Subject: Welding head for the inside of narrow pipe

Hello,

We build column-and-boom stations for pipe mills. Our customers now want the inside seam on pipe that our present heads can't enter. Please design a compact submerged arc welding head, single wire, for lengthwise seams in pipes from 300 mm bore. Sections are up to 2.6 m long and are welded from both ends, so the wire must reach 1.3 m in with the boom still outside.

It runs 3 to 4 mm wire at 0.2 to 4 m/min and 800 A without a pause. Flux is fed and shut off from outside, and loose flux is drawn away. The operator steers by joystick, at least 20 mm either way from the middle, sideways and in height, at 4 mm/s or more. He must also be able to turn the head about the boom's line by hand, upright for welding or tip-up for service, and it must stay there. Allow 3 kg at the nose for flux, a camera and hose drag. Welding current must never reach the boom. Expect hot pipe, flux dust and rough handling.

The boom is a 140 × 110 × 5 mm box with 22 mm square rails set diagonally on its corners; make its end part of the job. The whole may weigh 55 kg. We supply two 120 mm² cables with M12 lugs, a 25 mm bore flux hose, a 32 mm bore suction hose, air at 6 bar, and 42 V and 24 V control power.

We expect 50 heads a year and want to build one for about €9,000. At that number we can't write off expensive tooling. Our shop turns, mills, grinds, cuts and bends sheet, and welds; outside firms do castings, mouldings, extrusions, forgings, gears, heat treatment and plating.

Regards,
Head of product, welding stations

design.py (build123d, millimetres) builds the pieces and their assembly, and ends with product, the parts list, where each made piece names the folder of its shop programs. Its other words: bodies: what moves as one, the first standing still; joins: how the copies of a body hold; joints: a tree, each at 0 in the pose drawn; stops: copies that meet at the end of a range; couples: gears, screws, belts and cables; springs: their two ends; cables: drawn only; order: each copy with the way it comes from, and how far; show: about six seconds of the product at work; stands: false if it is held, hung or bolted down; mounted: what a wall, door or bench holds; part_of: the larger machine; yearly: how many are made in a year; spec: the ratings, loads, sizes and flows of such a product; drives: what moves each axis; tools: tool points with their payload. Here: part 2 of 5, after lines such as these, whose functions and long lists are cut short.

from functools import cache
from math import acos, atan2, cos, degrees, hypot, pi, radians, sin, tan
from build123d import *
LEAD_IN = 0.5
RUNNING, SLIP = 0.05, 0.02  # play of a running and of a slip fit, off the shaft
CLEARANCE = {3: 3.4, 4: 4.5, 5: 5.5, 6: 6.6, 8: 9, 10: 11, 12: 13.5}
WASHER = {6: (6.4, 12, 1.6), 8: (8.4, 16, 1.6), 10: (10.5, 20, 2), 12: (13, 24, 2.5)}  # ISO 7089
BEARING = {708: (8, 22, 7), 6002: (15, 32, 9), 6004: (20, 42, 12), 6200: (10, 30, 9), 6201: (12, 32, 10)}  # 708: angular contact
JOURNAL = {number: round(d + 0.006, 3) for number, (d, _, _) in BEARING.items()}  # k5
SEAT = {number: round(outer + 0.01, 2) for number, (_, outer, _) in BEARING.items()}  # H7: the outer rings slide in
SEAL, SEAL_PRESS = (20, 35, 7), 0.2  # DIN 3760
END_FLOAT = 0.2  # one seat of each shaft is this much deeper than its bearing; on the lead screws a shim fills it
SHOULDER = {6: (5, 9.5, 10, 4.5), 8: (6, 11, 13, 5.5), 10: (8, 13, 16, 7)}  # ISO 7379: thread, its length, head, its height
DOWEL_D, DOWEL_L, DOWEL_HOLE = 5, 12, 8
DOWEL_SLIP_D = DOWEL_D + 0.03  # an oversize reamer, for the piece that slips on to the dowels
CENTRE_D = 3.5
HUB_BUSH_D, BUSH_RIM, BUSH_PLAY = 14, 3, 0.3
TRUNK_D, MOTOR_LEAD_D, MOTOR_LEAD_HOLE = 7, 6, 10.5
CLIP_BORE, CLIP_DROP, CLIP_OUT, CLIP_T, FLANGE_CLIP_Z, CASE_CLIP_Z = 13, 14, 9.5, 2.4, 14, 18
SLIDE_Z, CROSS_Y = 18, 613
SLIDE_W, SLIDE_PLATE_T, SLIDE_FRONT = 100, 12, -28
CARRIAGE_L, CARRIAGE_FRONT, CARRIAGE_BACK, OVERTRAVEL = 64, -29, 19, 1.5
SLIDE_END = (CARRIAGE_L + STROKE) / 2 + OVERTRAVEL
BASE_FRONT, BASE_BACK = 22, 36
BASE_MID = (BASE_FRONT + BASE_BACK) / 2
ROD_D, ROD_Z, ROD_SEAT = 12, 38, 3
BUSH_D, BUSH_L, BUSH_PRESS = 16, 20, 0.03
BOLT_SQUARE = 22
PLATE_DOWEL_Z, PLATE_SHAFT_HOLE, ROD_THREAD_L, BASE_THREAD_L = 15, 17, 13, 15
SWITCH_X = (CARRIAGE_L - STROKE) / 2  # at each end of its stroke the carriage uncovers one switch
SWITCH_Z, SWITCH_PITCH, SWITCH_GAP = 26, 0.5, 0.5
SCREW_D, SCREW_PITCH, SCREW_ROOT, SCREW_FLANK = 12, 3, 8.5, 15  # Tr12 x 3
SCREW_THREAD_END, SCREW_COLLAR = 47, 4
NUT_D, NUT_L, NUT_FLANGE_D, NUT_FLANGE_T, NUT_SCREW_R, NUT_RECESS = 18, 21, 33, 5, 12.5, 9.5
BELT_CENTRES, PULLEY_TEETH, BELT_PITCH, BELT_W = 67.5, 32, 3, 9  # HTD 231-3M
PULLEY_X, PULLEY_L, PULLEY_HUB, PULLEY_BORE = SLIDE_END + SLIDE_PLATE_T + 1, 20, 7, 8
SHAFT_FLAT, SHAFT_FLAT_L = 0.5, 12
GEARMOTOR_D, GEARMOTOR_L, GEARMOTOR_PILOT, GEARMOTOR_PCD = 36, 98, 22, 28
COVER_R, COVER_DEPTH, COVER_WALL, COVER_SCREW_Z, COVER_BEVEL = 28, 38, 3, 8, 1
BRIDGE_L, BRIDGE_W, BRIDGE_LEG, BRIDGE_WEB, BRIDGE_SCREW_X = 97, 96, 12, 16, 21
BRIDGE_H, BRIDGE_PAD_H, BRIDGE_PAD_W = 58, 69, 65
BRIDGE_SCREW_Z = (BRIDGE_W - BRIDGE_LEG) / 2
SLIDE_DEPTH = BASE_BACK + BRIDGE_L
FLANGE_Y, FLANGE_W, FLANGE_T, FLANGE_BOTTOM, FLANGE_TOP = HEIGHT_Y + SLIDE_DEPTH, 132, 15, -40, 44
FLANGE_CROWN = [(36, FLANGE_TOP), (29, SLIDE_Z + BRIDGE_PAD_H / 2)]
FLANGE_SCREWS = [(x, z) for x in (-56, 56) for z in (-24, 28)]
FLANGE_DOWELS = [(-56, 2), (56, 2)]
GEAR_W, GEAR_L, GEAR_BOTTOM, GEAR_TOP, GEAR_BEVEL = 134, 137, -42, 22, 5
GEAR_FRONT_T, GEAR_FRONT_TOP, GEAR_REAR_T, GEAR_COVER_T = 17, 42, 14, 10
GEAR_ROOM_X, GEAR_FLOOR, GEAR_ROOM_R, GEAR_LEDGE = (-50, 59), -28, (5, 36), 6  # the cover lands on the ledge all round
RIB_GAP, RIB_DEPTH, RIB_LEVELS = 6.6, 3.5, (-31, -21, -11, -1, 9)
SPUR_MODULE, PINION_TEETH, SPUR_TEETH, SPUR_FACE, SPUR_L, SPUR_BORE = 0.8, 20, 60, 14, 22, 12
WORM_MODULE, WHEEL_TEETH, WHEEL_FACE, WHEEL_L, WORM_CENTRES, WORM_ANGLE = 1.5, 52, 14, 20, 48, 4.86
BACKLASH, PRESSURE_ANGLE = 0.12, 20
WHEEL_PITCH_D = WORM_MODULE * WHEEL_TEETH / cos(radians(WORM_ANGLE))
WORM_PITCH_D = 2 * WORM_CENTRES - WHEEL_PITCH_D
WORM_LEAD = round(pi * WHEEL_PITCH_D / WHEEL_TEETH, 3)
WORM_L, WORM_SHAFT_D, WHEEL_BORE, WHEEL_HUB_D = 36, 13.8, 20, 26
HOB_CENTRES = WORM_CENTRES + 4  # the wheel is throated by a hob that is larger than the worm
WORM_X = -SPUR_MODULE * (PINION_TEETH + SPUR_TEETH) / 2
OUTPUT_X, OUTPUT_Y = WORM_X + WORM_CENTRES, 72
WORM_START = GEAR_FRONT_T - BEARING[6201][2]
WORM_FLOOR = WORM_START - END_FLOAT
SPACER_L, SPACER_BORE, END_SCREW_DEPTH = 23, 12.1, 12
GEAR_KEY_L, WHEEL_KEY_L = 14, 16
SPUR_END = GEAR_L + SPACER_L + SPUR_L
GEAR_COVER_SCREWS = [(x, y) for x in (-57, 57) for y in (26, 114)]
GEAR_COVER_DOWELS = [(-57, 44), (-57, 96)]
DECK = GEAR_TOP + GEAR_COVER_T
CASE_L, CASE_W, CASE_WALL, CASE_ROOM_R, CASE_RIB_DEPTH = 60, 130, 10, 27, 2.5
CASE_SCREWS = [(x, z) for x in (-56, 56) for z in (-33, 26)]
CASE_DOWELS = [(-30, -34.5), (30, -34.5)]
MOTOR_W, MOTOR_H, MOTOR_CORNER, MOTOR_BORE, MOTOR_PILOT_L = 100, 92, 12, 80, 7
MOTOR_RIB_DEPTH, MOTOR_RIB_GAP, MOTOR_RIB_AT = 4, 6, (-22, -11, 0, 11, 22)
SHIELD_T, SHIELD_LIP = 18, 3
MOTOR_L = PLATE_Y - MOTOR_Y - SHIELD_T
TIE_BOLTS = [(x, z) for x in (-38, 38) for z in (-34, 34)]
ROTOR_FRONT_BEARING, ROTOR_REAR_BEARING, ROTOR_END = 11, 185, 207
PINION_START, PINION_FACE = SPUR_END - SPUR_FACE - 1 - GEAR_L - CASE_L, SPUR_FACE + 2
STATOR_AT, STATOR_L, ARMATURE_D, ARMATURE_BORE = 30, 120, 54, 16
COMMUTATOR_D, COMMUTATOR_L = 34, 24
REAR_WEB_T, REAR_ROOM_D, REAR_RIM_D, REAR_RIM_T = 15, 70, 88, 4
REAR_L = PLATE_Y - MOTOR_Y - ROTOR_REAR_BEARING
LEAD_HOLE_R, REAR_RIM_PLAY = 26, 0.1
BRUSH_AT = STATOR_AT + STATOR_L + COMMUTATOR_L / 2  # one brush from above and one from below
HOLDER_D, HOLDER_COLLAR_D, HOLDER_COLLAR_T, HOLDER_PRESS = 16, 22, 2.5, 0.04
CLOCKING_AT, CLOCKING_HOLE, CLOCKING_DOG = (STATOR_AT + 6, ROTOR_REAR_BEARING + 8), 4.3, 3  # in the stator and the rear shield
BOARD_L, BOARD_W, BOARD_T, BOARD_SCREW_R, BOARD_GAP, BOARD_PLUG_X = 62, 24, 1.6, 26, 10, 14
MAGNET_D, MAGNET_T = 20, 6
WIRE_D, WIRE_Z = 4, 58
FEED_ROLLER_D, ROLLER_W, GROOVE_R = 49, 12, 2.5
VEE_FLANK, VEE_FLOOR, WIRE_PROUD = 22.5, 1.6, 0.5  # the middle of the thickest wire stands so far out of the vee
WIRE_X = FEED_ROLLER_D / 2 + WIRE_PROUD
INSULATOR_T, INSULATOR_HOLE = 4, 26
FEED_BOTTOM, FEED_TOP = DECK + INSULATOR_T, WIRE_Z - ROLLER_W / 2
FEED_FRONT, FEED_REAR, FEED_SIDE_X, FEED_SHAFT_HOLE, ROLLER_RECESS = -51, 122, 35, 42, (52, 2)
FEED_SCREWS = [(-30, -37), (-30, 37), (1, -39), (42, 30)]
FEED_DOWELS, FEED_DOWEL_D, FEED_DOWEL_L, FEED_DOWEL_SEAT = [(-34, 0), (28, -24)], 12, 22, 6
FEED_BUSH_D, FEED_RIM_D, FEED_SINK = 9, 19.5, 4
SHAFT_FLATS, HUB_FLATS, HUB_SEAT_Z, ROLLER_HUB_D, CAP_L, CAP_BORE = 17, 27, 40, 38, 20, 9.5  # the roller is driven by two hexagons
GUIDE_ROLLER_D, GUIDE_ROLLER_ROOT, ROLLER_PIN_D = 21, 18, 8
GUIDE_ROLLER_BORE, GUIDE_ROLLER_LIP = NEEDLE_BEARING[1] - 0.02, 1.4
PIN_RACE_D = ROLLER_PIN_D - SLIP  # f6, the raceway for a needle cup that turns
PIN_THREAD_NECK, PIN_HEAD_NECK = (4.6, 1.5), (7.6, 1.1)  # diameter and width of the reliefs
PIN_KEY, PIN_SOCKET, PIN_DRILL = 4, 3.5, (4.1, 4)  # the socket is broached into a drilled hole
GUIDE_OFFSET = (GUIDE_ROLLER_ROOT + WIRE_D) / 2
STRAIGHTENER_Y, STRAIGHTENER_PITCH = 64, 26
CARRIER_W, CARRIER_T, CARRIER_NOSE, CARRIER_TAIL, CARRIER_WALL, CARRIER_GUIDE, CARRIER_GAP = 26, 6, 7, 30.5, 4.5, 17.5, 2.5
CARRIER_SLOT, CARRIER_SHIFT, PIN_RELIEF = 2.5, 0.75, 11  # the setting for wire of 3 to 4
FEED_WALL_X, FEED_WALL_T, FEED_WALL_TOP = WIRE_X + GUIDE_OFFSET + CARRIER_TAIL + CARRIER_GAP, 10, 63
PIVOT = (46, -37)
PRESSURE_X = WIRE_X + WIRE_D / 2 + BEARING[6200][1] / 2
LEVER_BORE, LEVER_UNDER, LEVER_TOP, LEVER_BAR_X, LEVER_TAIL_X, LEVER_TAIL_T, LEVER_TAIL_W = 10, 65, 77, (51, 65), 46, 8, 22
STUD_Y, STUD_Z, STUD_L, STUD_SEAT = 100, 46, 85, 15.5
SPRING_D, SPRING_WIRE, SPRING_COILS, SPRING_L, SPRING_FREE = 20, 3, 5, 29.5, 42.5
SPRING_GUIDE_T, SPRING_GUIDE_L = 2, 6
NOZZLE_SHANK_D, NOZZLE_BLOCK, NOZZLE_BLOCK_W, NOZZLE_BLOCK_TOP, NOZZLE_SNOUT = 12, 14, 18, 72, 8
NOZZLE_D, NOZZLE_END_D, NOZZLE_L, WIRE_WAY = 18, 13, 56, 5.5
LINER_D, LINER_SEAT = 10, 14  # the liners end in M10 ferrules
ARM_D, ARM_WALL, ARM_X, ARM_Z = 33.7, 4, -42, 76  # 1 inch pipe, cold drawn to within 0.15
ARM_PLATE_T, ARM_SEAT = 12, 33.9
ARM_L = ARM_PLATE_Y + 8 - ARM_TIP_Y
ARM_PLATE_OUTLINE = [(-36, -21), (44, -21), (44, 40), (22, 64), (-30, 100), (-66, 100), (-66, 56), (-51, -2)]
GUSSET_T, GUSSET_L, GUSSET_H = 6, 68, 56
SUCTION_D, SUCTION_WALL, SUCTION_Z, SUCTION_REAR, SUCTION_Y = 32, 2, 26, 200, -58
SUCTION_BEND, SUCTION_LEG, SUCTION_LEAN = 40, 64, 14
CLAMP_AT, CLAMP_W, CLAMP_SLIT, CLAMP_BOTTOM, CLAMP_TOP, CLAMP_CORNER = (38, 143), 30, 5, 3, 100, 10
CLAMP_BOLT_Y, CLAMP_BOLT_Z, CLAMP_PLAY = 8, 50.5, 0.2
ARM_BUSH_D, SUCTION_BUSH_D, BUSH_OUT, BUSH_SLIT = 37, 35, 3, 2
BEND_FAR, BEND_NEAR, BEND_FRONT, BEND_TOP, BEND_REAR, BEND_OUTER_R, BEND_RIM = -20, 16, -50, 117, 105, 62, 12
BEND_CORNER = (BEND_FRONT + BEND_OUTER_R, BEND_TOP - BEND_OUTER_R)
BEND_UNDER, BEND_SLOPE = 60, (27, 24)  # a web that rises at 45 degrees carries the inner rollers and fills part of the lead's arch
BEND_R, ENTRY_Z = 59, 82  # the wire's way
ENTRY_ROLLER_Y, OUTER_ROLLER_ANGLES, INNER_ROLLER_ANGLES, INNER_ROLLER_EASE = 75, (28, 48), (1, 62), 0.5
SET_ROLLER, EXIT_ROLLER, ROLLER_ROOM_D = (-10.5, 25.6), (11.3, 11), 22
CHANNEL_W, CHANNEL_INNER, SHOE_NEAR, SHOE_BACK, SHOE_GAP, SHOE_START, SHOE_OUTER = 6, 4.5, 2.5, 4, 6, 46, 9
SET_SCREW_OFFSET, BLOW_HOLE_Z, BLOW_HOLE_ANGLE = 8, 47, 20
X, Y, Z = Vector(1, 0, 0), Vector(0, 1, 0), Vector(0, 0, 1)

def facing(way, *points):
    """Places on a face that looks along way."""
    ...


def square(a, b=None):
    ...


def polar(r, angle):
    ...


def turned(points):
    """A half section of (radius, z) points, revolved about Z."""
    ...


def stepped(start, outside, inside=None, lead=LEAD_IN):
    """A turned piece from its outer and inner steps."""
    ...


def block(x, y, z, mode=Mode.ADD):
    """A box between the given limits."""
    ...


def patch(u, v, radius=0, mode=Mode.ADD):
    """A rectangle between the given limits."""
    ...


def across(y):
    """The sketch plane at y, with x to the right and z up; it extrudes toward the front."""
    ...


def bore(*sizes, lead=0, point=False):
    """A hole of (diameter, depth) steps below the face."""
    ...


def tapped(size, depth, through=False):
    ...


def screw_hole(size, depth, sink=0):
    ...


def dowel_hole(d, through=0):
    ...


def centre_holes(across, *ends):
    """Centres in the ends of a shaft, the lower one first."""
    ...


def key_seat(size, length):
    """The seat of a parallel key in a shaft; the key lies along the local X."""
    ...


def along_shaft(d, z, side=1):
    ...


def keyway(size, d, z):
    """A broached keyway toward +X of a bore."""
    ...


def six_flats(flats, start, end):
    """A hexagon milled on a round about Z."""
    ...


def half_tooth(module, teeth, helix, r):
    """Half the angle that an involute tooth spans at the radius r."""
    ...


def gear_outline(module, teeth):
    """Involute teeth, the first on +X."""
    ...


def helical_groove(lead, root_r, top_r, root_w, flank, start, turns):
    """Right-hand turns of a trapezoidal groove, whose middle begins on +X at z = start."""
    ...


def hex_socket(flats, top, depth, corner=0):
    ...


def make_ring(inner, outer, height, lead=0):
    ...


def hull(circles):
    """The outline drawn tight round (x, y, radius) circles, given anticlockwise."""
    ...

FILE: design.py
# ---------------------------------------------------------------- feed motor

def motor_section(hole=MOTOR_BORE):
    with BuildSketch() as section:
        RectangleRounded(MOTOR_W, MOTOR_H, MOTOR_CORNER)
        with Locations(*[(side * MOTOR_W / 2, at) for side in (-1, 1) for at in MOTOR_RIB_AT]):
            SlotOverall(2 * MOTOR_RIB_DEPTH + 2, MOTOR_RIB_GAP, mode=Mode.SUBTRACT)
        with Locations(*[(at, side * MOTOR_H / 2) for side in (-1, 1) for at in MOTOR_RIB_AT if abs(at) > HOLDER_COLLAR_D / 2]):
            Circle(MOTOR_RIB_GAP / 2, mode=Mode.SUBTRACT)
        Circle(hole / 2, mode=Mode.SUBTRACT)
        with Locations(*TIE_BOLTS):
            Circle(CLEARANCE[8] / 2, mode=Mode.SUBTRACT)
    return section.sketch


def make_motor_housing():
    with BuildPart() as part:
        extrude(motor_section(), amount=MOTOR_L)
        for way, end in ((-Z, 0), (Z, MOTOR_L)):
            with facing(way, (0, 0, end)):
                bore((MOTOR_BORE, MOTOR_PILOT_L), lead=LEAD_IN)
        for side in (-1, 1):
            with facing(side * Y, (0, side * MOTOR_H / 2, BRUSH_AT - SHIELD_T)):
                bore((HOLDER_D, MOTOR_H / 4), lead=LEAD_IN)
        with facing(Y, *[(0, MOTOR_H / 2, along - SHIELD_T) for along in CLOCKING_AT]):
            tapped(6, MOTOR_H / 4, through=True)
    return part.part


def make_front_shield():
    end = SHIELD_T + MOTOR_PILOT_L
    half, shoulder = CASE_W / 2, MOTOR_W / 2 - 2
    with BuildPart() as part:
        with BuildSketch(across(SHIELD_T)) as outline:
            Polygon((-half, GEAR_BOTTOM + 2), (-shoulder, -MOTOR_H / 2), (shoulder, -MOTOR_H / 2), (half, GEAR_BOTTOM + 2), (half, DECK - 2),
                    (shoulder, MOTOR_H / 2), (-shoulder, MOTOR_H / 2), (-half, DECK - 2), align=None)
            fillet(outline.vertices(), 10)
        extrude(amount=SHIELD_T)
        with facing(Y, (0, SHIELD_T, 0)):
            add(stepped(-1, [(MOTOR_BORE - RUNNING, MOTOR_PILOT_L)]))
        with facing(Y, (0, end, 0)):
            bore((SEAT[6004], end - ROTOR_FRONT_BEARING), (SEAL[1], end - SHIELD_LIP), (SEAL[0] + 2, end), lead=LEAD_IN)
        with facing(Y, *[(x, SHIELD_T, z) for x, z in TIE_BOLTS]):
            tapped(8, SHIELD_T, through=True)
        with facing(Y, *[(x, SHIELD_T, z) for x, z in CASE_SCREWS]):
            screw_hole(6, SHIELD_T)
        with facing(-Y, *[(x, 0, z) for x, z in CASE_DOWELS]):
            dowel_hole(DOWEL_SLIP_D)
    return part.part


def rear_shield_blank():
    end = REAR_L + REAR_RIM_T - REAR_RIM_PLAY
    return stepped(0, [(MOTOR_BORE - 1, REAR_L - MOTOR_PILOT_L), (MOTOR_BORE - RUNNING, REAR_L), (REAR_RIM_D - RUNNING, end)],
                   [(SEAT[6201], BEARING[6201][2] + END_FLOAT), (25, REAR_WEB_T), (REAR_ROOM_D, end)])


def make_rear_shield():
    with BuildPart() as part:
        add(rear_shield_blank())
        with facing(Y, (0, (MOTOR_BORE - 1) / 2, CLOCKING_AT[1] - ROTOR_REAR_BEARING)):
            bore((CLOCKING_HOLE, 5), point=True)
        with facing(-Z, (-BOARD_SCREW_R, 0, 0), (BOARD_SCREW_R, 0, 0)):
            bore((CLEARANCE[3], 6), (3, REAR_WEB_T))
        with facing(-Z, (*polar(LEAD_HOLE_R, 45), 0)):
            bore((MOTOR_LEAD_HOLE, REAR_WEB_T), lead=LEAD_IN)
    return part.part


ROTOR_STEPS = [(SPUR_MODULE * (PINION_TEETH + 2), PINION_START + PINION_FACE), (13.5, -1), (JOURNAL[6004], ROTOR_FRONT_BEARING + BEARING[6004][2]),
               (25, STATOR_AT), (ARMATURE_BORE - RUNNING, STATOR_AT + STATOR_L + COMMUTATOR_L), (15, ROTOR_REAR_BEARING),
               (JOURNAL[6201], ROTOR_REAR_BEARING + BEARING[6201][2]), (10, ROTOR_END - MAGNET_T), (8, ROTOR_END)]


def make_rotor_shaft():
    with BuildPart() as part:
        add(stepped(PINION_START, ROTOR_STEPS))
        centre_holes(CENTRE_D, PINION_START, ROTOR_END)
        with BuildSketch(Plane.XY.offset(PINION_START)):
            Circle(ROTOR_STEPS[0][0])
            add(gear_outline(SPUR_MODULE, PINION_TEETH), mode=Mode.SUBTRACT)
        extrude(amount=PINION_FACE, mode=Mode.SUBTRACT)
    return part.part


def make_pulse_board():
    with BuildPart() as part:
        with BuildSketch():
            RectangleRounded(BOARD_L, BOARD_W, 5)
            with Locations((-BOARD_SCREW_R, 0), (BOARD_SCREW_R, 0)):
                Circle(1.6, mode=Mode.SUBTRACT)
        extrude(amount=BOARD_T)
    return part.part


# ---------------------------------------------------------------- gearbox

def gear_room():
    """The room inside the gear housing, seen from above."""
    with BuildSketch() as room:
        patch(GEAR_ROOM_X, (GEAR_FRONT_T + GEAR_LEDGE, GEAR_L - GEAR_REAR_T - GEAR_LEDGE))
        for side, radius in zip((0, -1), GEAR_ROOM_R):
            fillet(room.vertices().filter_by(lambda v: abs(v.X - GEAR_ROOM_X[side]) < 0.01), radius)
    return room.sketch


def gear_room_solid(top):
    with BuildPart() as room:
        extrude(Pos(0, 0, GEAR_FLOOR) * gear_room(), amount=top - GEAR_FLOOR)
        fillet(room.edges().group_by(Axis.Z)[0], 3)
    return room.part


def gear_end_view(stock=0):
    """The housing's outline seen from the front, with bevelled lower edges."""
    half = GEAR_W / 2
    return [(-half, GEAR_FRONT_TOP + stock), (-half, GEAR_BOTTOM + GEAR_BEVEL), (GEAR_BEVEL + stock - half, GEAR_BOTTOM - stock),
            (half - GEAR_BEVEL - stock, GEAR_BOTTOM - stock), (half, GEAR_BOTTOM + GEAR_BEVEL), (half, GEAR_FRONT_TOP + stock)]


def gear_grooves():
    """The drafted grooves between the cast cooling ribs."""
    length = GEAR_L - GEAR_FRONT_T - 8
    with BuildPart() as groove:
        with BuildSketch():
            SlotOverall(length, RIB_GAP)
        extrude(amount=RIB_DEPTH, taper=12)
        fillet(groove.edges().group_by(Axis.Z)[-1], 2.2)
    return [Plane(origin=(side * GEAR_W / 2, GEAR_FRONT_T + length / 2, z), x_dir=Y, z_dir=-side * X) * groove.part for side in (-1, 1) for z in RIB_LEVELS]


def make_gear_housing():
    rear_wall, foot = GEAR_L - GEAR_REAR_T, BEARING[6002][2] + END_FLOAT
    with BuildPart() as part:
        with BuildSketch(across(GEAR_L)):
            Polygon(*gear_end_view(), align=None)
        extrude(amount=GEAR_L)
        block((-GEAR_W, GEAR_W), (GEAR_FRONT_T, GEAR_L), (DECK, GEAR_FRONT_TOP), Mode.SUBTRACT)
        block((-GEAR_W, GEAR_W), (GEAR_FRONT_T, rear_wall), (GEAR_TOP, DECK), Mode.SUBTRACT)
        add(gear_room_solid(GEAR_TOP), mode=Mode.SUBTRACT)
        add(gear_grooves(), mode=Mode.SUBTRACT)
        with facing(Y, (WORM_X, GEAR_L, 0)):
            bore((SEAT[6201], GEAR_L - WORM_FLOOR), (24, GEAR_L - WORM_FLOOR + 2), lead=LEAD_IN)
        with facing(Z, (OUTPUT_X, OUTPUT_Y, GEAR_FLOOR)):
            bore((SEAT[6002], foot), (24, foot + 1))
        with facing(Z, *[(x, y, GEAR_TOP) for x, y in GEAR_COVER_SCREWS]):
            tapped(5, 12)
        with facing(Z, *[(x, y, GEAR_TOP) for x, y in GEAR_COVER_DOWELS]):
            dowel_hole(DOWEL_D)
        for x, z in FLANGE_SCREWS:
            with facing(-Y, (x, 0, z)):
                tapped(8, GEAR_FRONT_T, through=z > GEAR_TOP)
        with facing(-Y, *[(x, 0, z) for x, z in FLANGE_DOWELS]):
            dowel_hole(DOWEL_D)
        for x, z in CASE_SCREWS:
            with facing(Y, (x, GEAR_L, z)):
                tapped(6, GEAR_REAR_T, through=z > GEAR_TOP)
        with facing(Y, *[(x, GEAR_L, z) for x, z in CASE_DOWELS]):
            dowel_hole(DOWEL_D)
    return part.part


def make_gear_cover():
    boss = GEAR_TOP - BEARING[6004][2]
    with BuildPart() as part:
        with BuildSketch(Plane.XY.offset(GEAR_TOP)):
            patch((-GEAR_W / 2 + 1, GEAR_W / 2 - 1), (GEAR_FRONT_T + 0.5, GEAR_L - GEAR_REAR_T - 0.5), 3)
        extrude(amount=GEAR_COVER_T)
        with BuildSketch(Plane.XY.offset(boss)):
            with Locations((OUTPUT_X, OUTPUT_Y)):
                Circle(27)
        extrude(amount=GEAR_TOP - boss)
        with facing(-Z, (OUTPUT_X, OUTPUT_Y, boss)):
            bore((SEAT[6004], GEAR_TOP - boss), (SEAL[1], GEAR_TOP - boss + SEAL[2] + 1), (SEAL[0] + 2, DECK - boss), lead=LEAD_IN)
        with facing(Z, *[(x, y, DECK) for x, y in GEAR_COVER_SCREWS]):
            screw_hole(5, GEAR_COVER_T, 5.5)
        with facing(-Z, *[(x, y, GEAR_TOP) for x, y in GEAR_COVER_DOWELS]):
            dowel_hole(DOWEL_SLIP_D, GEAR_COVER_T)
        with facing(Z, *[(OUTPUT_X + x, OUTPUT_Y + y, DECK) for x, y in FEED_SCREWS]):
            tapped(6, GEAR_COVER_T, through=True)
        with facing(Z, *[(OUTPUT_X + x, OUTPUT_Y + y, DECK) for x, y in FEED_DOWELS]):
            bore((FEED_DOWEL_D, FEED_DOWEL_SEAT), lead=LEAD_IN)
    return part.part


def make_spur_case():
    with BuildPart() as part:
        with BuildSketch(across(CASE_L)):
            patch((-CASE_W / 2, CASE_W / 2), (GEAR_BOTTOM, DECK), 8)
        extrude(amount=CASE_L)
        with BuildSketch(across(CASE_L)):
            SlotCenterToCenter(-2 * WORM_X, 2 * CASE_ROOM_R)
        extrude(amount=CASE_L - CASE_WALL, mode=Mode.SUBTRACT)
        for side in (-1, 1):
            with BuildSketch(Plane.YZ.offset(side * CASE_W / 2)):
                with Locations(*[(CASE_L / 2, z) for z in RIB_LEVELS[1:]]):
                    SlotOverall(CASE_L - 12, RIB_GAP)
            extrude(amount=-side * CASE_RIB_DEPTH, mode=Mode.SUBTRACT)
        with facing(Y, (WORM_X, CASE_WALL, 0)):
            bore((25, CASE_WALL))
        with facing(-X, (-CASE_W / 2, CASE_L / 2, CASE_CLIP_Z)):
            tapped(4, 9)
        with facing(Y, *[(x, CASE_L, z) for x, z in CASE_SCREWS]):
            screw_hole(6, CASE_L)
        with facing(-Y, *[(x, 0, z) for x, z in CASE_DOWELS]):
            dowel_hole(DOWEL_SLIP_D)
        with facing(Y, *[(x, CASE_L, z) for x, z in CASE_DOWELS]):
            dowel_hole(DOWEL_D)
    return part.part


WORM_TIP_D = round(WORM_PITCH_D + 2 * WORM_MODULE, 1)
WORM_ROOT_R = WORM_PITCH_D / 2 - 1.25 * WORM_MODULE
WORM_ROOT_W = round(WORM_LEAD / 2 + BACKLASH - 2.5 * WORM_MODULE * tan(radians(PRESSURE_ANGLE)), 2)
# the worm's nose slides into the bearing in the blind seat
WORM_STEPS = [(BEARING[6201][0] - 0.01, GEAR_FRONT_T), (WORM_SHAFT_D + 0.7, GEAR_FRONT_T + 10), (WORM_SHAFT_D, OUTPUT_Y - WORM_L / 2), (WORM_TIP_D, OUTPUT_Y + WORM_L / 2), (WORM_SHAFT_D, GEAR_L - 25),
              (16, GEAR_L - BEARING[6201][2]), (JOURNAL[6201], GEAR_L), (SPUR_BORE - SLIP, SPUR_END - 1)]
WORM_KEY_AT = SPUR_END - SPUR_L / 2 - 1


def make_worm():
    with BuildPart() as part:
        add(stepped(WORM_START, WORM_STEPS))
        centre_holes(CENTRE_D, WORM_START)
        for turn in helical_groove(WORM_LEAD, WORM_ROOT_R, WORM_TIP_D / 2 + 0.3, WORM_ROOT_W, PRESSURE_ANGLE, OUTPUT_Y - 5 * WORM_LEAD, 10):
            add(turn, mode=Mode.SUBTRACT)
        with along_shaft(SPUR_BORE, WORM_KEY_AT):
            key_seat(4, GEAR_KEY_L)
        with facing(Z, (0, 0, SPUR_END - 1)):
            tapped(4, END_SCREW_DEPTH)
    return part.part


def spur_blank():
    return stepped(0, [(26, SPUR_L - SPUR_FACE), (SPUR_MODULE * (SPUR_TEETH + 2), SPUR_L)], [(SPUR_BORE, SPUR_L)])


def make_spur_gear():
    with BuildPart() as part:
        add(spur_blank())
        extrude(gear_outline(SPUR_MODULE, SPUR_TEETH), amount=SPUR_L, mode=Mode.INTERSECT)
        keyway(4, SPUR_BORE, (0, SPUR_L))
    return part.part


def make_gear_spacer():
    return make_ring(SPACER_BORE, 17, SPACER_L, 0.3)


def wheel_blank():
    half, throat = WHEEL_FACE / 2, WHEEL_PITCH_D / 2 + WORM_MODULE
    with BuildPart() as part:
        add(stepped(-WHEEL_L / 2, [(WHEEL_HUB_D + 8, -half), (2 * throat + WORM_MODULE, half), (WHEEL_HUB_D + 8, WHEEL_L / 2 - 1), (WHEEL_HUB_D + 1, WHEEL_L / 2)],
                    [(WHEEL_BORE, WHEEL_L / 2)], 0.3))
        Torus(WORM_CENTRES, WORM_CENTRES - throat, mode=Mode.SUBTRACT)
    return part.part


def make_worm_wheel():
    """Throated: each gap is turned about the hob's axis, at the worm's lead angle, so that its flanks wrap round the worm."""
    root, rim = WHEEL_PITCH_D / 2 - 1.25 * WORM_MODULE, WHEEL_PITCH_D / 2 + 1.6 * WORM_MODULE
    flanks = [[polar(r, side * (180 / WHEEL_TEETH - half_tooth(WORM_MODULE, WHEEL_TEETH, WORM_ANGLE, r))) for r in (root, WHEEL_PITCH_D / 2, rim)] for side in (-1, 1)]
    with BuildPart() as gap:
        with BuildSketch():
            with BuildLine():
                for flank in flanks:
                    ThreePointArc(*flank)
                for end in (0, -1):
                    Line(flanks[0][end], flanks[1][end])
            make_face()
        revolve(axis=Axis((HOB_CENTRES, 0, 0), Y))
    with BuildPart() as part:
        add(wheel_blank())
        with PolarLocations(0, WHEEL_TEETH, 180 / WHEEL_TEETH):
            add(gap.part, rotation=(-WORM_ANGLE, 0, 0), mode=Mode.SUBTRACT)
        keyway(6, WHEEL_BORE, (-WHEEL_L, WHEEL_L))
    return part.part


ROLLER_TOP = FEED_TOP + ROLLER_W
OUTPUT_START = GEAR_FLOOR - BEARING[6002][2]
OUTPUT_STEPS = [(JOURNAL[6002], GEAR_FLOOR), (20, -16), (WHEEL_HUB_D, -WHEEL_L / 2), (JOURNAL[6004], HUB_SEAT_Z), (SHAFT_FLATS + 1, ROLLER_TOP - 1),
                (9, ROLLER_TOP + CAP_L - 8), (6.2, ROLLER_TOP + CAP_L - 4), (8, ROLLER_TOP + CAP_L + 16)]


def make_output_shaft():
    with BuildPart() as part:
        add(stepped(OUTPUT_START, OUTPUT_STEPS))
        centre_holes(CENTRE_D, OUTPUT_START, OUTPUT_STEPS[-1][1])
        with along_shaft(WHEEL_BORE, 0):
            key_seat(6, WHEEL_KEY_L)
        six_flats(SHAFT_FLATS - RUNNING, HUB_SEAT_Z, ROLLER_TOP - 1)
    return part.part


# ---------------------------------------------------------------- wire feed

def roller_hub_blank():
    top = ROLLER_TOP - 0.3
    return stepped(HUB_SEAT_Z, [(ROLLER_HUB_D, FEED_TOP), (HUB_FLATS + 3.5, top)], [(SHAFT_FLATS - 1, top)], 0.2)


def make_roller_hub():
    with BuildPart() as part:
        add(roller_hub_blank())
        six_flats(HUB_FLATS - 2 * RUNNING, FEED_TOP, ROLLER_TOP)
        hex_socket(SHAFT_FLATS, ROLLER_TOP, ROLLER_TOP - HUB_SEAT_Z, 3.1)
    return part.part


def feed_roller_blank():
    half, rim = ROLLER_W / 2, FEED_ROLLER_D / 2
    apex, flank = WIRE_X - WIRE_D / 2 / sin(radians(VEE_FLANK)), tan(radians(VEE_FLANK))
    mouth, floor = (rim - apex) * flank, apex + VEE_FLOOR / 2 / flank
    with BuildPart() as part:
        add(stepped(-half, [(FEED_ROLLER_D, half)], [(HUB_FLATS - 0.8, half)], 0.3))
        add(turned([(rim, -mouth), (floor, -VEE_FLOOR / 2), (floor, VEE_FLOOR / 2), (rim, mouth), (rim + 1, 0)]), mode=Mode.SUBTRACT)
    return part.part


def make_feed_roller():
    """For wire of 4. Wire of 3 has a roller of its own, 49.5 across so that it keeps off the vee's edges, which carries it at WIRE_X too."""
    with BuildPart() as part:
        add(feed_roller_blank())
        hex_socket(HUB_FLATS, ROLLER_W / 2, ROLLER_W)
    return part.part


@cache
def make_guide_roller():
    half = ROLLER_W / 2 - 0.1
    with BuildPart() as part:
        add(stepped(-half, [(GUIDE_ROLLER_D, half)], [(GUIDE_ROLLER_BORE, half - GUIDE_ROLLER_LIP), (ROLLER_PIN_D + 1, half)], 0.3))
        Torus(GUIDE_ROLLER_ROOT / 2 + GROOVE_R, GROOVE_R, mode=Mode.SUBTRACT)
    return part.part


def roller_pin_blank():
    """The origin is the shoulder's seat. The needles run on the shoulder; thread and head have the sizes of ISO 7379."""
    size, thread, head, height = SHOULDER[ROLLER_PIN_D]
    (low_d, low_w), (high_d, high_w) = PIN_THREAD_NECK, PIN_HEAD_NECK
    r, race_end, top = PIN_RACE_D / 2, ROLLER_W - high_w, ROLLER_W + height
    with BuildPart() as part:
        add(turned([(0, -thread), (low_d / 2, -thread), (size / 2, (size - low_d) / 2 - thread), (size / 2, -low_w), (low_d / 2, -low_w), (low_d / 2, 0),
                    (r - 0.1, 0), (r, 0.1), (r, race_end), (high_d / 2, race_end), (high_d / 2, ROLLER_W),
                    (head / 2, ROLLER_W), (head / 2, top - LEAD_IN), (head / 2 - LEAD_IN, top), (0, top)]))
        with facing(Z, (0, 0, top)):
            bore(PIN_DRILL, point=True)
    return part.part


@cache
def make_roller_pin():
    with BuildPart() as part:
        add(roller_pin_blank())
        hex_socket(PIN_KEY, ROLLER_W + SHOULDER[ROLLER_PIN_D][3], PIN_SOCKET)
    return part.part


def make_roller_cap():
    return make_ring(CAP_BORE, ROLLER_HUB_D, CAP_L, 1)


def feed_outline():
    wall_end, half = FEED_WALL_X + FEED_WALL_T, CARRIER_W / 2 + 5
    side = PIVOT[0] + 12
    with BuildSketch() as outline:
        Polygon((-44, FEED_FRONT), (side, FEED_FRONT), (side, STRAIGHTENER_Y - half), (wall_end, STRAIGHTENER_Y - half), (wall_end, STRAIGHTENER_Y + half),
                (FEED_SIDE_X, STRAIGHTENER_Y + half), (FEED_SIDE_X, FEED_REAR), (2, FEED_REAR), (2, 51), (-44, 51), align=None)
        beside_nozzle, *others = outline.vertices().sort_by_distance((FEED_SIDE_X, FEED_REAR))
        fillet(others, 3.5)
        fillet(outline.vertices().sort_by_distance(beside_nozzle)[0], 1)
    return outline.sketch


def make_feed_insulator():
    with BuildPart() as part:
        extrude(feed_outline(), amount=INSULATOR_T)
        Hole(INSULATOR_HOLE / 2, 2 * INSULATOR_T)
        with Locations(*FEED_SCREWS):
            Hole(CLEARANCE[6] / 2, 2 * INSULATOR_T)
        with Locations(*FEED_DOWELS):
            Hole(FEED_DOWEL_D / 2 + 0.25, 2 * INSULATOR_T)
    return part.part


@cache
def make_feed_dowel():
    """It takes the rollers' pinch from the feed body to the gear cover."""
    return stepped(0, [(FEED_DOWEL_D - SLIP, FEED_DOWEL_L)])


STRAIGHTENER_PINS = [(WIRE_X - GUIDE_OFFSET, STRAIGHTENER_Y + side * STRAIGHTENER_PITCH) for side in (-1, 1)]
FEED_NOZZLES_Y = (FEED_FRONT + NOZZLE_BLOCK / 2, FEED_REAR - NOZZLE_BLOCK / 2)
FEED_CARRIER_X = WIRE_X + GUIDE_OFFSET


def make_feed_body():
    thick, half = FEED_TOP - FEED_BOTTOM, CARRIER_W / 2
    with BuildPart() as part:
        extrude(Pos(0, 0, FEED_BOTTOM) * feed_outline(), amount=thick)
        with BuildSketch(Plane.XY.offset(FEED_TOP)):
            with Locations(*[(WIRE_X, y) for y in FEED_NOZZLES_Y]):
                RectangleRounded(NOZZLE_BLOCK_W, NOZZLE_BLOCK, 1)
        extrude(amount=NOZZLE_BLOCK_TOP - FEED_TOP)
        with BuildSketch(Plane.XY.offset(FEED_TOP)):
            patch((FEED_WALL_X, FEED_WALL_X + FEED_WALL_T), (STRAIGHTENER_Y - half, STRAIGHTENER_Y + half), 1)
        extrude(amount=FEED_WALL_TOP - FEED_TOP)
        with BuildSketch(Plane.XY.offset(FEED_TOP)):
            patch((FEED_CARRIER_X - CARRIER_NOSE - CARRIER_GAP, FEED_WALL_X), (STRAIGHTENER_Y - half - 0.1, STRAIGHTENER_Y + half + 0.1), 3.5)
        extrude(amount=-CARRIER_T, mode=Mode.SUBTRACT)
        with facing(Z, (0, 0, FEED_TOP)):
            bore(ROLLER_RECESS, (FEED_SHAFT_HOLE, thick))
        with facing(Z, (PRESSURE_X - 1, 0, FEED_TOP)):
            bore((22, 8.5))
        with facing(Z, *[(x, y, FEED_TOP) for x, y in FEED_SCREWS]):
            bore((FEED_RIM_D + 0.5, FEED_SINK), (FEED_BUSH_D, thick))
        with facing(-Z, *[(x, y, FEED_BOTTOM) for x, y in FEED_DOWELS]):
            bore((FEED_DOWEL_D, FEED_DOWEL_L - FEED_DOWEL_SEAT - INSULATOR_T + 0.5), lead=LEAD_IN)
        with facing(Z, *[(x, y, FEED_TOP) for x, y in STRAIGHTENER_PINS]):
            tapped(6, thick, through=True)
        with facing(Z, (*PIVOT, FEED_TOP)):
            tapped(8, thick, through=True)
        with facing(Z, (FEED_CARRIER_X + CARRIER_GUIDE, STRAIGHTENER_Y, FEED_TOP - CARRIER_T)):
            tapped(5, thick - CARRIER_T, through=True)
        with facing(Z, (FEED_CARRIER_X - CARRIER_SHIFT, STRAIGHTENER_Y, FEED_TOP - CARRIER_T)):
            bore((PIN_RELIEF, thick - CARRIER_T))
        with facing(Z, *[(WIRE_X, y, NOZZLE_BLOCK_TOP) for y in FEED_NOZZLES_Y]):
            tapped(5, NOZZLE_BLOCK_TOP - WIRE_Z, through=True)
        for way, y in ((-Y, FEED_FRONT), (Y, FEED_REAR)):
            with facing(way, (WIRE_X, y, WIRE_Z)):
                bore((NOZZLE_SHANK_D, NOZZLE_BLOCK), lead=LEAD_IN)
        with facing(X, (FEED_WALL_X + FEED_WALL_T, STRAIGHTENER_Y, WIRE_Z - 1)):
            tapped(6, FEED_WALL_T, through=True)
        with facing(X, (FEED_SIDE_X, STUD_Y, STUD_Z)):
            tapped(8, STUD_SEAT)
    return part.part


@cache
def make_feed_bush():
    length = FEED_TOP - FEED_BOTTOM - FEED_SINK - 0.5
    return stepped(-length, [(FEED_BUSH_D - 0.1, 0), (FEED_RIM_D, BUSH_RIM)], [(6 + BUSH_PLAY, BUSH_RIM)], 0.3)


@cache
def make_roller_carrier():
    """The roller stands on the origin; set screws push the wall at the +X end toward -X, and the wire holds it against them."""
    half = CARRIER_W / 2
    with BuildPart() as part:
        with BuildSketch() as outline:
            patch((CARRIER_NOSE, CARRIER_TAIL), (-half, half), 3.5)
            patch((0, CARRIER_NOSE), (-CARRIER_NOSE, CARRIER_NOSE))
            Circle(CARRIER_NOSE)
            fillet(outline.vertices().filter_by(lambda v: abs(v.X - CARRIER_NOSE) + abs(abs(v.Y) - CARRIER_NOSE) < 0.01), 2)
            with Locations((CARRIER_GUIDE + CARRIER_SHIFT, 0)):
                SlotCenterToCenter(CARRIER_SLOT, 6.2, mode=Mode.SUBTRACT)
        extrude(amount=-CARRIER_T)
        with BuildSketch():
            patch((CARRIER_NOSE, CARRIER_TAIL), (-half, half), 3.5)
            patch((0, CARRIER_TAIL - CARRIER_WALL), (-half, half), mode=Mode.SUBTRACT)
        extrude(amount=10)
        tapped(6, CARRIER_T, through=True)
    return part.part


PRESSURE_TOP = WIRE_Z + BEARING[6200][2] / 2


def make_pressure_lever():
    """Cranked round the straightener, so that it swings until the rollers meet."""
    tail_x, tail_y = (LEVER_TAIL_X, LEVER_TAIL_X + LEVER_TAIL_T), (STUD_Y - LEVER_TAIL_W / 2, STUD_Y + LEVER_TAIL_W / 2)
    (left, right), knee = LEVER_BAR_X, STRAIGHTENER_Y - 16
    with BuildPart() as part:
        with BuildSketch(Plane.XY.offset(LEVER_UNDER)) as outline:
            add(hull([(*PIVOT, 10), ((left + right) / 2, knee, (right - left) / 2), (PRESSURE_X, 0, 10)]))
            with BuildLine():
                FilletPolyline((left, knee), (left, tail_y[0] - 12), (tail_x[0], tail_y[0]), (tail_x[0], tail_y[1]), (tail_x[1] + 3, tail_y[1]), (right, tail_y[0]), (right, knee),
                               radius=[10, 1.5, 1.5, 1.5, 10])
                Line((right, knee), (left, knee))
            make_face()
            fillet(outline.vertices().sort_by_distance((left, knee))[0], 10)
        extrude(amount=LEVER_TOP - 0.1 - LEVER_UNDER)
        with BuildSketch(Plane.XY.offset(LEVER_UNDER)):
            with Locations(PIVOT):
                Circle(10)
        extrude(amount=FEED_TOP + 0.1 - LEVER_UNDER)
        with BuildSketch(Plane.XY.offset(LEVER_UNDER)):
            with Locations((PRESSURE_X, 0)):
                Circle(7.5)
        extrude(amount=PRESSURE_TOP - LEVER_UNDER)
        with BuildSketch(Plane.XY.offset(LEVER_UNDER)):
            patch(tail_x, tail_y, 1.5)
        extrude(amount=FEED_BOTTOM - LEVER_UNDER)
        with facing(-Z, (*PIVOT, FEED_TOP + 0.1)):
            bore((LEVER_BORE, LEVER_TOP - FEED_TOP), lead=LEAD_IN)
        with facing(-Z, (PRESSURE_X, 0, PRESSURE_TOP)):
            tapped(8, LEVER_TOP - PRESSURE_TOP, through=True)
        with facing(X, (tail_x[1], STUD_Y, STUD_Z)):
            bore((9.5, LEVER_TAIL_T))
    return part.part


def make_pressure_spring():
    return make_ring(SPRING_D - 2 * SPRING_WIRE, SPRING_D, SPRING_L)


def make_spring_guide():
    """The spring bears on z = 0."""
    return stepped(-SPRING_GUIDE_L, [(SPRING_D - 2 * SPRING_WIRE - 0.5, 0), (SPRING_D + 2, SPRING_GUIDE_T)], [(WASHER[8][0], SPRING_GUIDE_T)], 0.3)


@cache
def make_wire_nozzle():
    """The shoulder bears on z = 0; the liner screws into the cone's end."""
    r, snout = NOZZLE_SHANK_D / 2 - RUNNING / 2, -NOZZLE_BLOCK - NOZZLE_SNOUT
    with BuildPart() as part:
        add(turned([(0, snout), (4, snout), (r, -NOZZLE_BLOCK), (r, 0), (NOZZLE_D / 2, 0), (NOZZLE_D / 2, 10), (NOZZLE_END_D / 2, NOZZLE_L), (0, NOZZLE_L)]))
        with facing(Z, (0, 0, NOZZLE_L)):
            tapped(LINER_D, LINER_SEAT)
        Hole(WIRE_WAY / 2, 2 * NOZZLE_L)
    return part.part

# ---------------------------------------------------------------- slides

def make_slide_flange():
    side = [(FLANGE_W / 2, FLANGE_BOTTOM), (FLANGE_W / 2, FLANGE_TOP), *FLANGE_CROWN]
    with BuildPart() as part:
        with BuildSketch(across(FLANGE_T)) as outline:
            Polygon(*side, *[(-x, z) for x, z in side[::-1]], align=None)
            fillet(outline.vertices().filter_by(lambda v: abs(abs(v.X) - FLANGE_CROWN[0][0]) > 0.01), 3)
            fillet(outline.vertices().filter_by(lambda v: abs(abs(v.X) - FLANGE_CROWN[0][0]) < 0.01), 10)
        extrude(amount=FLANGE_T)
        with facing(-X, (-FLANGE_W / 2, FLANGE_T / 2, FLANGE_CLIP_Z)):
            tapped(4, 9)
        with facing(-Y, *[(x, 0, SLIDE_Z + z) for x, z in square(BOLT_SQUARE)]):
            tapped(10, FLANGE_T, through=True)
        with facing(-Y, *[(x, 0, z) for x, z in FLANGE_SCREWS]):
            screw_hole(8, FLANGE_T)
        with facing(-Y, *[(0, 0, SLIDE_Z + z) for z in (-BOLT_SQUARE, BOLT_SQUARE)], *[(x, 0, z) for x, z in FLANGE_DOWELS]):
            dowel_hole(DOWEL_SLIP_D, FLANGE_T)
    return part.part


BRIDGE_SCREWS = square(BRIDGE_SCREW_X, BRIDGE_SCREW_Z)


@cache
def make_bridge():
    """A channel that reaches round the slide's motor."""
    inner = BRIDGE_W / 2 - BRIDGE_LEG
    with BuildPart() as part:
        with BuildSketch(Plane.YZ):
            patch((BASE_BACK, SLIDE_DEPTH), (-BRIDGE_W / 2, BRIDGE_W / 2), 1)
            patch((0, SLIDE_DEPTH - BRIDGE_WEB), (-inner, inner), 6, Mode.SUBTRACT)
        extrude(amount=BRIDGE_H / 2, both=True)
        with BuildSketch(Plane.YZ):
            patch((SLIDE_DEPTH - BRIDGE_WEB, SLIDE_DEPTH), (-BRIDGE_PAD_W / 2, BRIDGE_PAD_W / 2), 1)
        extrude(amount=BRIDGE_PAD_H / 2, both=True)
        with facing(Y, *[(x, SLIDE_DEPTH, z) for x, z in square(BOLT_SQUARE)]):
            screw_hole(10, BRIDGE_WEB)
        with facing(Y, *[(x, SLIDE_DEPTH, 0) for x in (-BOLT_SQUARE, BOLT_SQUARE)]):
            dowel_hole(DOWEL_D)
        with facing(-Y, *[(x, BASE_BACK, z) for x, z in BRIDGE_SCREWS]):
            tapped(6, 15)
        with facing(-Y, *[(0, BASE_BACK, z) for z in (-BRIDGE_SCREW_Z, BRIDGE_SCREW_Z)]):
            dowel_hole(DOWEL_D)
    return part.part


@cache
def make_slide_base():
    thick = BASE_BACK - BASE_FRONT
    with BuildPart() as part:
        block((-SLIDE_END, SLIDE_END), (BASE_FRONT, BASE_BACK), (-SLIDE_W / 2, SLIDE_W / 2))
        with facing(-Y, *[(x, BASE_FRONT, z) for x, z in BRIDGE_SCREWS]):
            screw_hole(6, thick, 6.5)
        with facing(Y, *[(0, BASE_BACK, z) for z in (-BRIDGE_SCREW_Z, BRIDGE_SCREW_Z)]):
            dowel_hole(DOWEL_SLIP_D)
        with facing(Y, *[(x, BASE_BACK, SWITCH_Z) for x in (-SWITCH_X, SWITCH_X)]):
            tapped(5, thick, through=True)  # M5 x 0.5
        for side in (-1, 1):
            with facing(side * X, *[(side * SLIDE_END, BASE_MID, z) for z in (-ROD_Z, ROD_Z)]):
                tapped(6, BASE_THREAD_L)
            with facing(side * X, *[(side * SLIDE_END, BASE_MID, z) for z in (-PLATE_DOWEL_Z, PLATE_DOWEL_Z)]):
                dowel_hole(DOWEL_D)
    return part.part


PLATE_SCREWS = [(y, z) for y in (0, BASE_MID) for z in (-ROD_Z, ROD_Z)]
COVER_SCREWS = [(BELT_CENTRES / 2, z) for z in (-COVER_SCREW_Z, COVER_SCREW_Z)]
GEARMOTOR_SCREWS = [(BELT_CENTRES + y, z) for y, z in (polar(GEARMOTOR_PCD / 2, 45 + 90 * k) for k in range(4))]


def slide_plate(driven):
    """The inner face is x = 0."""
    with BuildPart() as part:
        with BuildSketch(Plane.YZ) as outline:
            patch((SLIDE_FRONT, BASE_BACK), (-SLIDE_W / 2, SLIDE_W / 2), 1.5)
            if driven:
                add(hull([(BASE_FRONT, 0, COVER_R), (BELT_CENTRES, 0, COVER_R)]))
                fillet(outline.vertices().filter_by(lambda v: abs(v.X - BASE_BACK) < 0.01 and abs(v.Y) < COVER_R + 1), 7)
        extrude(amount=SLIDE_PLATE_T)
        with facing(-X, (0, 0, 0)):
            bore((SEAT[708], BEARING[708][2] + END_FLOAT * driven), (PLATE_SHAFT_HOLE, SLIDE_PLATE_T), lead=LEAD_IN)
        with facing(X, *[(SLIDE_PLATE_T, y, z) for y, z in PLATE_SCREWS]):
            screw_hole(6, SLIDE_PLATE_T)
        with facing(-X, (0, 0, -ROD_Z), (0, 0, ROD_Z)):
            bore((ROD_D, ROD_SEAT), lead=0.3)
        with facing(-X, (0, BASE_MID, -PLATE_DOWEL_Z), (0, BASE_MID, PLATE_DOWEL_Z)):
            dowel_hole(DOWEL_SLIP_D)
        if driven:
            with facing(-X, (0, BELT_CENTRES, 0)):
                bore((GEARMOTOR_PILOT, 3), (PLATE_SHAFT_HOLE, SLIDE_PLATE_T), lead=LEAD_IN)
            with facing(X, *[(SLIDE_PLATE_T, y, z) for y, z in GEARMOTOR_SCREWS]):
                screw_hole(3, SLIDE_PLATE_T, 6)
            with facing(X, *[(SLIDE_PLATE_T, y, z) for y, z in COVER_SCREWS]):
                tapped(4, SLIDE_PLATE_T, through=True)
    return part.part


@cache
def make_drive_plate():
    return slide_plate(True)


@cache
def make_end_plate():
    return slide_plate(False)


@cache
def make_guide_rod():
    end = SLIDE_END + ROD_SEAT
    with BuildPart() as part:
        add(stepped(-end, [(ROD_D, end)]))
        for side in (-1, 1):
            with facing(side * Z, (0, 0, side * end)):
                tapped(6, ROD_THREAD_L)
    return part.part


@cache
def make_carriage():
    end = CARRIAGE_L / 2
    with BuildPart() as part:
        with BuildSketch(Plane.YZ):
            patch((CARRIAGE_FRONT, CARRIAGE_BACK), (-SLIDE_W / 2, SLIDE_W / 2), 1.5)
        extrude(amount=end, both=True)
        with facing(-X, (-end, 0, -ROD_Z), (-end, 0, ROD_Z)):
            bore((BUSH_D, CARRIAGE_L), lead=LEAD_IN)
        with facing(X, (end, 0, -ROD_Z), (end, 0, ROD_Z)):
            bore((BUSH_D, BUSH_L), lead=LEAD_IN)
        with facing(-X, (-end, 0, 0)):
            bore((NUT_FLANGE_D + 1, NUT_RECESS), (NUT_D, CARRIAGE_L))
        with facing(-X, *[(NUT_RECESS - end, y, 0) for y in (-NUT_SCREW_R, NUT_SCREW_R)]):
            tapped(4, 9)
        with facing(-Y, *[(x, CARRIAGE_FRONT, z) for x, z in square(BOLT_SQUARE)]):
            tapped(10, 19)
        with facing(-Y, *[(0, CARRIAGE_FRONT, z) for z in (-BOLT_SQUARE, BOLT_SQUARE)]):
            dowel_hole(DOWEL_SLIP_D)
    return part.part


SCREW_START = -SLIDE_END - BEARING[708][2]
SCREW_END = PULLEY_X + PULLEY_L
SCREW_STEPS = [(JOURNAL[708], -SLIDE_END), (SCREW_D, SCREW_THREAD_END), (SCREW_ROOT - 0.2, SLIDE_END - SCREW_COLLAR), (SCREW_D, SLIDE_END),
               (JOURNAL[708], -SCREW_START), (PULLEY_BORE - SLIP, SCREW_END)]
SCREW_ROOT_W = round(SCREW_PITCH / 2 - (SCREW_D - SCREW_PITCH / 2 - SCREW_ROOT) * tan(radians(SCREW_FLANK)), 2)


@cache
def make_lead_screw():
    with BuildPart() as part:
        add(stepped(SCREW_START, SCREW_STEPS))
        centre_holes(CENTRE_D, SCREW_START, SCREW_END)
        add(helical_groove(SCREW_PITCH, SCREW_ROOT / 2, SCREW_D / 2 + 0.3, SCREW_ROOT_W, SCREW_FLANK, -20 * SCREW_PITCH, 37), mode=Mode.SUBTRACT)
        block((PULLEY_BORE / 2 - SHAFT_FLAT, 5), (-5, 5), (SCREW_END - SHAFT_FLAT_L, SCREW_END), Mode.SUBTRACT)
    return part.part


@cache
def make_belt_cover():
    """Its rim lies on x = 0."""
    with BuildPart() as part:
        with BuildSketch(Plane.YZ):
            with Locations((BELT_CENTRES / 2, 0)):
                SlotCenterToCenter(BELT_CENTRES, 2 * COVER_R)
        extrude(amount=COVER_DEPTH)
        chamfer(part.edges().group_by(Axis.X)[-1], COVER_BEVEL)
        with BuildSketch(Plane.YZ):
            with Locations((BELT_CENTRES / 2, 0)):
                SlotCenterToCenter(BELT_CENTRES, 2 * (COVER_R - COVER_WALL))
                SlotCenterToCenter(2 * COVER_SCREW_Z, 9, rotation=90, mode=Mode.SUBTRACT)
        extrude(amount=COVER_DEPTH - COVER_WALL, mode=Mode.SUBTRACT)
        with facing(X, *[(COVER_DEPTH, y, z) for y, z in COVER_SCREWS]):
            screw_hole(4, COVER_DEPTH)
    return part.part


# ---------------------------------------------------------------- arm

def make_arm_plate():
    with BuildPart() as part:
        with BuildSketch(across(ARM_PLATE_T)) as outline:
            Polygon(*ARM_PLATE_OUTLINE, align=None)
            fillet(outline.vertices(), 5)
        extrude(amount=ARM_PLATE_T)
        with facing(-Y, (ARM_X, 0, ARM_Z)):
            bore((ARM_SEAT, ARM_PLATE_T))
        with facing(-Y, *[(x, 0, SLIDE_Z + z) for x, z in square(BOLT_SQUARE)]):
            screw_hole(10, ARM_PLATE_T)
        with facing(Y, *[(0, ARM_PLATE_T, SLIDE_Z + z) for z in (-BOLT_SQUARE, BOLT_SQUARE)]):
            dowel_hole(DOWEL_D)
    return part.part


def make_arm_tube():
    return make_ring(ARM_D - 2 * ARM_WALL, ARM_D, ARM_L)


def make_gusset():
    with BuildPart() as part:
        with BuildSketch():
            Polygon((6, 0), (GUSSET_L, 0), (GUSSET_L, 4), (4, GUSSET_H), (0, GUSSET_H), (0, 6), align=None)
        extrude(amount=GUSSET_T)
    return part.part


@cache
def make_arm_clamp():
    """Two bolts across the slit draw both bores shut on their insulating bushes."""
    half = BEND_FAR - ARM_X
    with BuildPart() as part:
        with BuildSketch(Plane.XZ):
            patch((-half, half), (CLAMP_BOTTOM, CLAMP_TOP), CLAMP_CORNER)
        extrude(amount=CLAMP_W / 2, both=True)
        for z, d in ((ARM_Z, ARM_BUSH_D), (SUCTION_Z, SUCTION_BUSH_D)):
            with facing(-Y, (0, -CLAMP_W / 2, z)):
                bore((d, CLAMP_W), lead=LEAD_IN)
        block((-CLAMP_SLIT / 2, CLAMP_SLIT / 2), (-CLAMP_W, CLAMP_W), (SUCTION_Z, ARM_Z), Mode.SUBTRACT)
        with facing(X, *[(half, y, CLAMP_BOLT_Z) for y in (-CLAMP_BOLT_Y, CLAMP_BOLT_Y)]):
            screw_hole(6, 2 * half)
    return part.part


def bush_blank(tube, d):
    """Its collar bears on z = 0; it stands out of the clamp at both ends."""
    end = CLAMP_W + BUSH_OUT
    return stepped(-BUSH_OUT, [(d + 3, 0), (d - RUNNING, end)], [(tube + CLAMP_PLAY, end)], 0.3)


def clamp_bush(tube, d):
    with BuildPart() as part:
        add(bush_blank(tube, d))
        block((0, d), (-BUSH_SLIT / 2, BUSH_SLIT / 2), (-BUSH_OUT, CLAMP_W + BUSH_OUT), Mode.SUBTRACT)
    return part.part


@cache
def make_arm_bush():
    return clamp_bush(ARM_D, ARM_BUSH_D)


@cache
def make_suction_bush():
    return clamp_bush(SUCTION_D, SUCTION_BUSH_D)


def make_suction_tube():
    with BuildPart() as part:
        with BuildLine(Plane.YZ) as path:
            FilletPolyline((SUCTION_REAR, 0), (SUCTION_Y, 0), (SUCTION_Y, -SUCTION_BEND - SUCTION_LEG), radius=SUCTION_BEND)
        with BuildSketch(across(SUCTION_REAR)):
            Circle(SUCTION_D / 2)
            Circle(SUCTION_D / 2 - SUCTION_WALL, mode=Mode.SUBTRACT)
        sweep(path=path.wire())
    return part.part


# ---------------------------------------------------------------- roller bend and contact

def on_bend(angle, offset=0):
    """(y, z) beside the wire, so many degrees round the bend."""
    return BEND_R - (BEND_R + offset) * sin(radians(angle)), ENTRY_Z - BEND_R + (BEND_R + offset) * cos(radians(angle))


def on_rim(angle, depth=0):
    """(y, z) in the bend's rim, so many degrees from its top."""
    return BEND_CORNER[0] - (BEND_OUTER_R - depth) * sin(radians(angle)), BEND_CORNER[1] + (BEND_OUTER_R - depth) * cos(radians(angle))


BEND_PINS = [(ENTRY_ROLLER_Y, ENTRY_Z + GUIDE_OFFSET), *[on_bend(a, GUIDE_OFFSET) for a in OUTER_ROLLER_ANGLES],
             *[on_bend(a, -GUIDE_OFFSET - k * INNER_ROLLER_EASE) for k, a in enumerate(INNER_ROLLER_ANGLES)], EXIT_ROLLER]
SET_ROOM, SET_ROOM_D = (SET_ROLLER[0] + 0.5, SET_ROLLER[1]), ROLLER_ROOM_D + 1
BEND_DECK, DECK_END = CHANNEL_W / 2, BEND_REAR - NOZZLE_BLOCK - NOZZLE_SNOUT - 1
ENTRY_Y = BEND_REAR - NOZZLE_BLOCK / 2
LEAD_SCREWS = [(BEND_FRONT + BEND_RIM / 2, 9), on_rim(48, BEND_RIM / 2), (ENTRY_Y - 16, BEND_TOP - BEND_RIM / 2)]
BLOW_HOLES = [((0, BEND_FRONT, BLOW_HOLE_Z), -Y), ((0, *on_rim(BLOW_HOLE_ANGLE)), Vector(0, *polar(1, 90 + BLOW_HOLE_ANGLE)))]
ENTRY_SINK = 14


def bend_outline():
    y, z = BEND_SLOPE
    with BuildSketch() as outline:
        Polygon((BEND_FRONT, 0), (y, 0), (y, z), (y + BEND_UNDER - z, BEND_UNDER), (BEND_REAR, BEND_UNDER), (BEND_REAR, BEND_TOP), (BEND_FRONT, BEND_TOP), align=None)
        fillet(outline.vertices().filter_by(lambda v: BEND_FRONT < v.X < BEND_REAR and v.Y > 1), 8)
        fillet(outline.vertices().sort_by_distance((BEND_FRONT, BEND_TOP))[0], BEND_OUTER_R)
    return outline.sketch


def deck_plan(play=0):
    """The raised deck that holds the wire's channel, with room for each roller."""
    top = ENTRY_Z + SHOE_OUTER
    with BuildSketch() as deck:
        patch((-SHOE_OUTER, DECK_END), (0, top))
        fillet(deck.vertices().sort_by_distance((-SHOE_OUTER, top))[0], BEND_R + SHOE_OUTER)
        add(bend_outline(), mode=Mode.INTERSECT)
        with Locations(*BEND_PINS):
            Circle(ROLLER_ROOM_D / 2 + play, mode=Mode.SUBTRACT)
        patch((EXIT_ROLLER[0] - 6, BEND_REAR), (0, EXIT_ROLLER[1]), mode=Mode.SUBTRACT)
        y, z = on_bend(INNER_ROLLER_ANGLES[0], -GUIDE_OFFSET)
        patch((y - 9, y + 9), (0, z), mode=Mode.SUBTRACT)
    return deck.sketch


def wire_channel():
    """Down the shoes on the outside of the wire, and back up its inside."""
    (first, second), half, (_, set_z) = OUTER_ROLLER_ANGLES, CHANNEL_W / 2, SET_ROLLER
    shoes = [on_bend(a + side * SHOE_GAP, SHOE_BACK if side > 0 else SHOE_NEAR) for a in (first, second) for side in (-1, 1)]
    with BuildSketch() as channel:
        with BuildLine():
            Polyline(on_bend(0, -CHANNEL_INNER), (DECK_END, ENTRY_Z - CHANNEL_INNER), (DECK_END, ENTRY_Z + half), (SHOE_START, ENTRY_Z + half), *shoes,
                     on_bend((second + 90) / 2, SHOE_BACK), (0.5 - SHOE_NEAR, set_z + 8), (-half, set_z - 8), (-half, 0), (2 * half, 0), (half, set_z - 8), on_bend(80, -CHANNEL_INNER))
            ThreePointArc(*[on_bend(a, -CHANNEL_INNER) for a in (80, 40, 0)])
        make_face()
    return channel.sketch
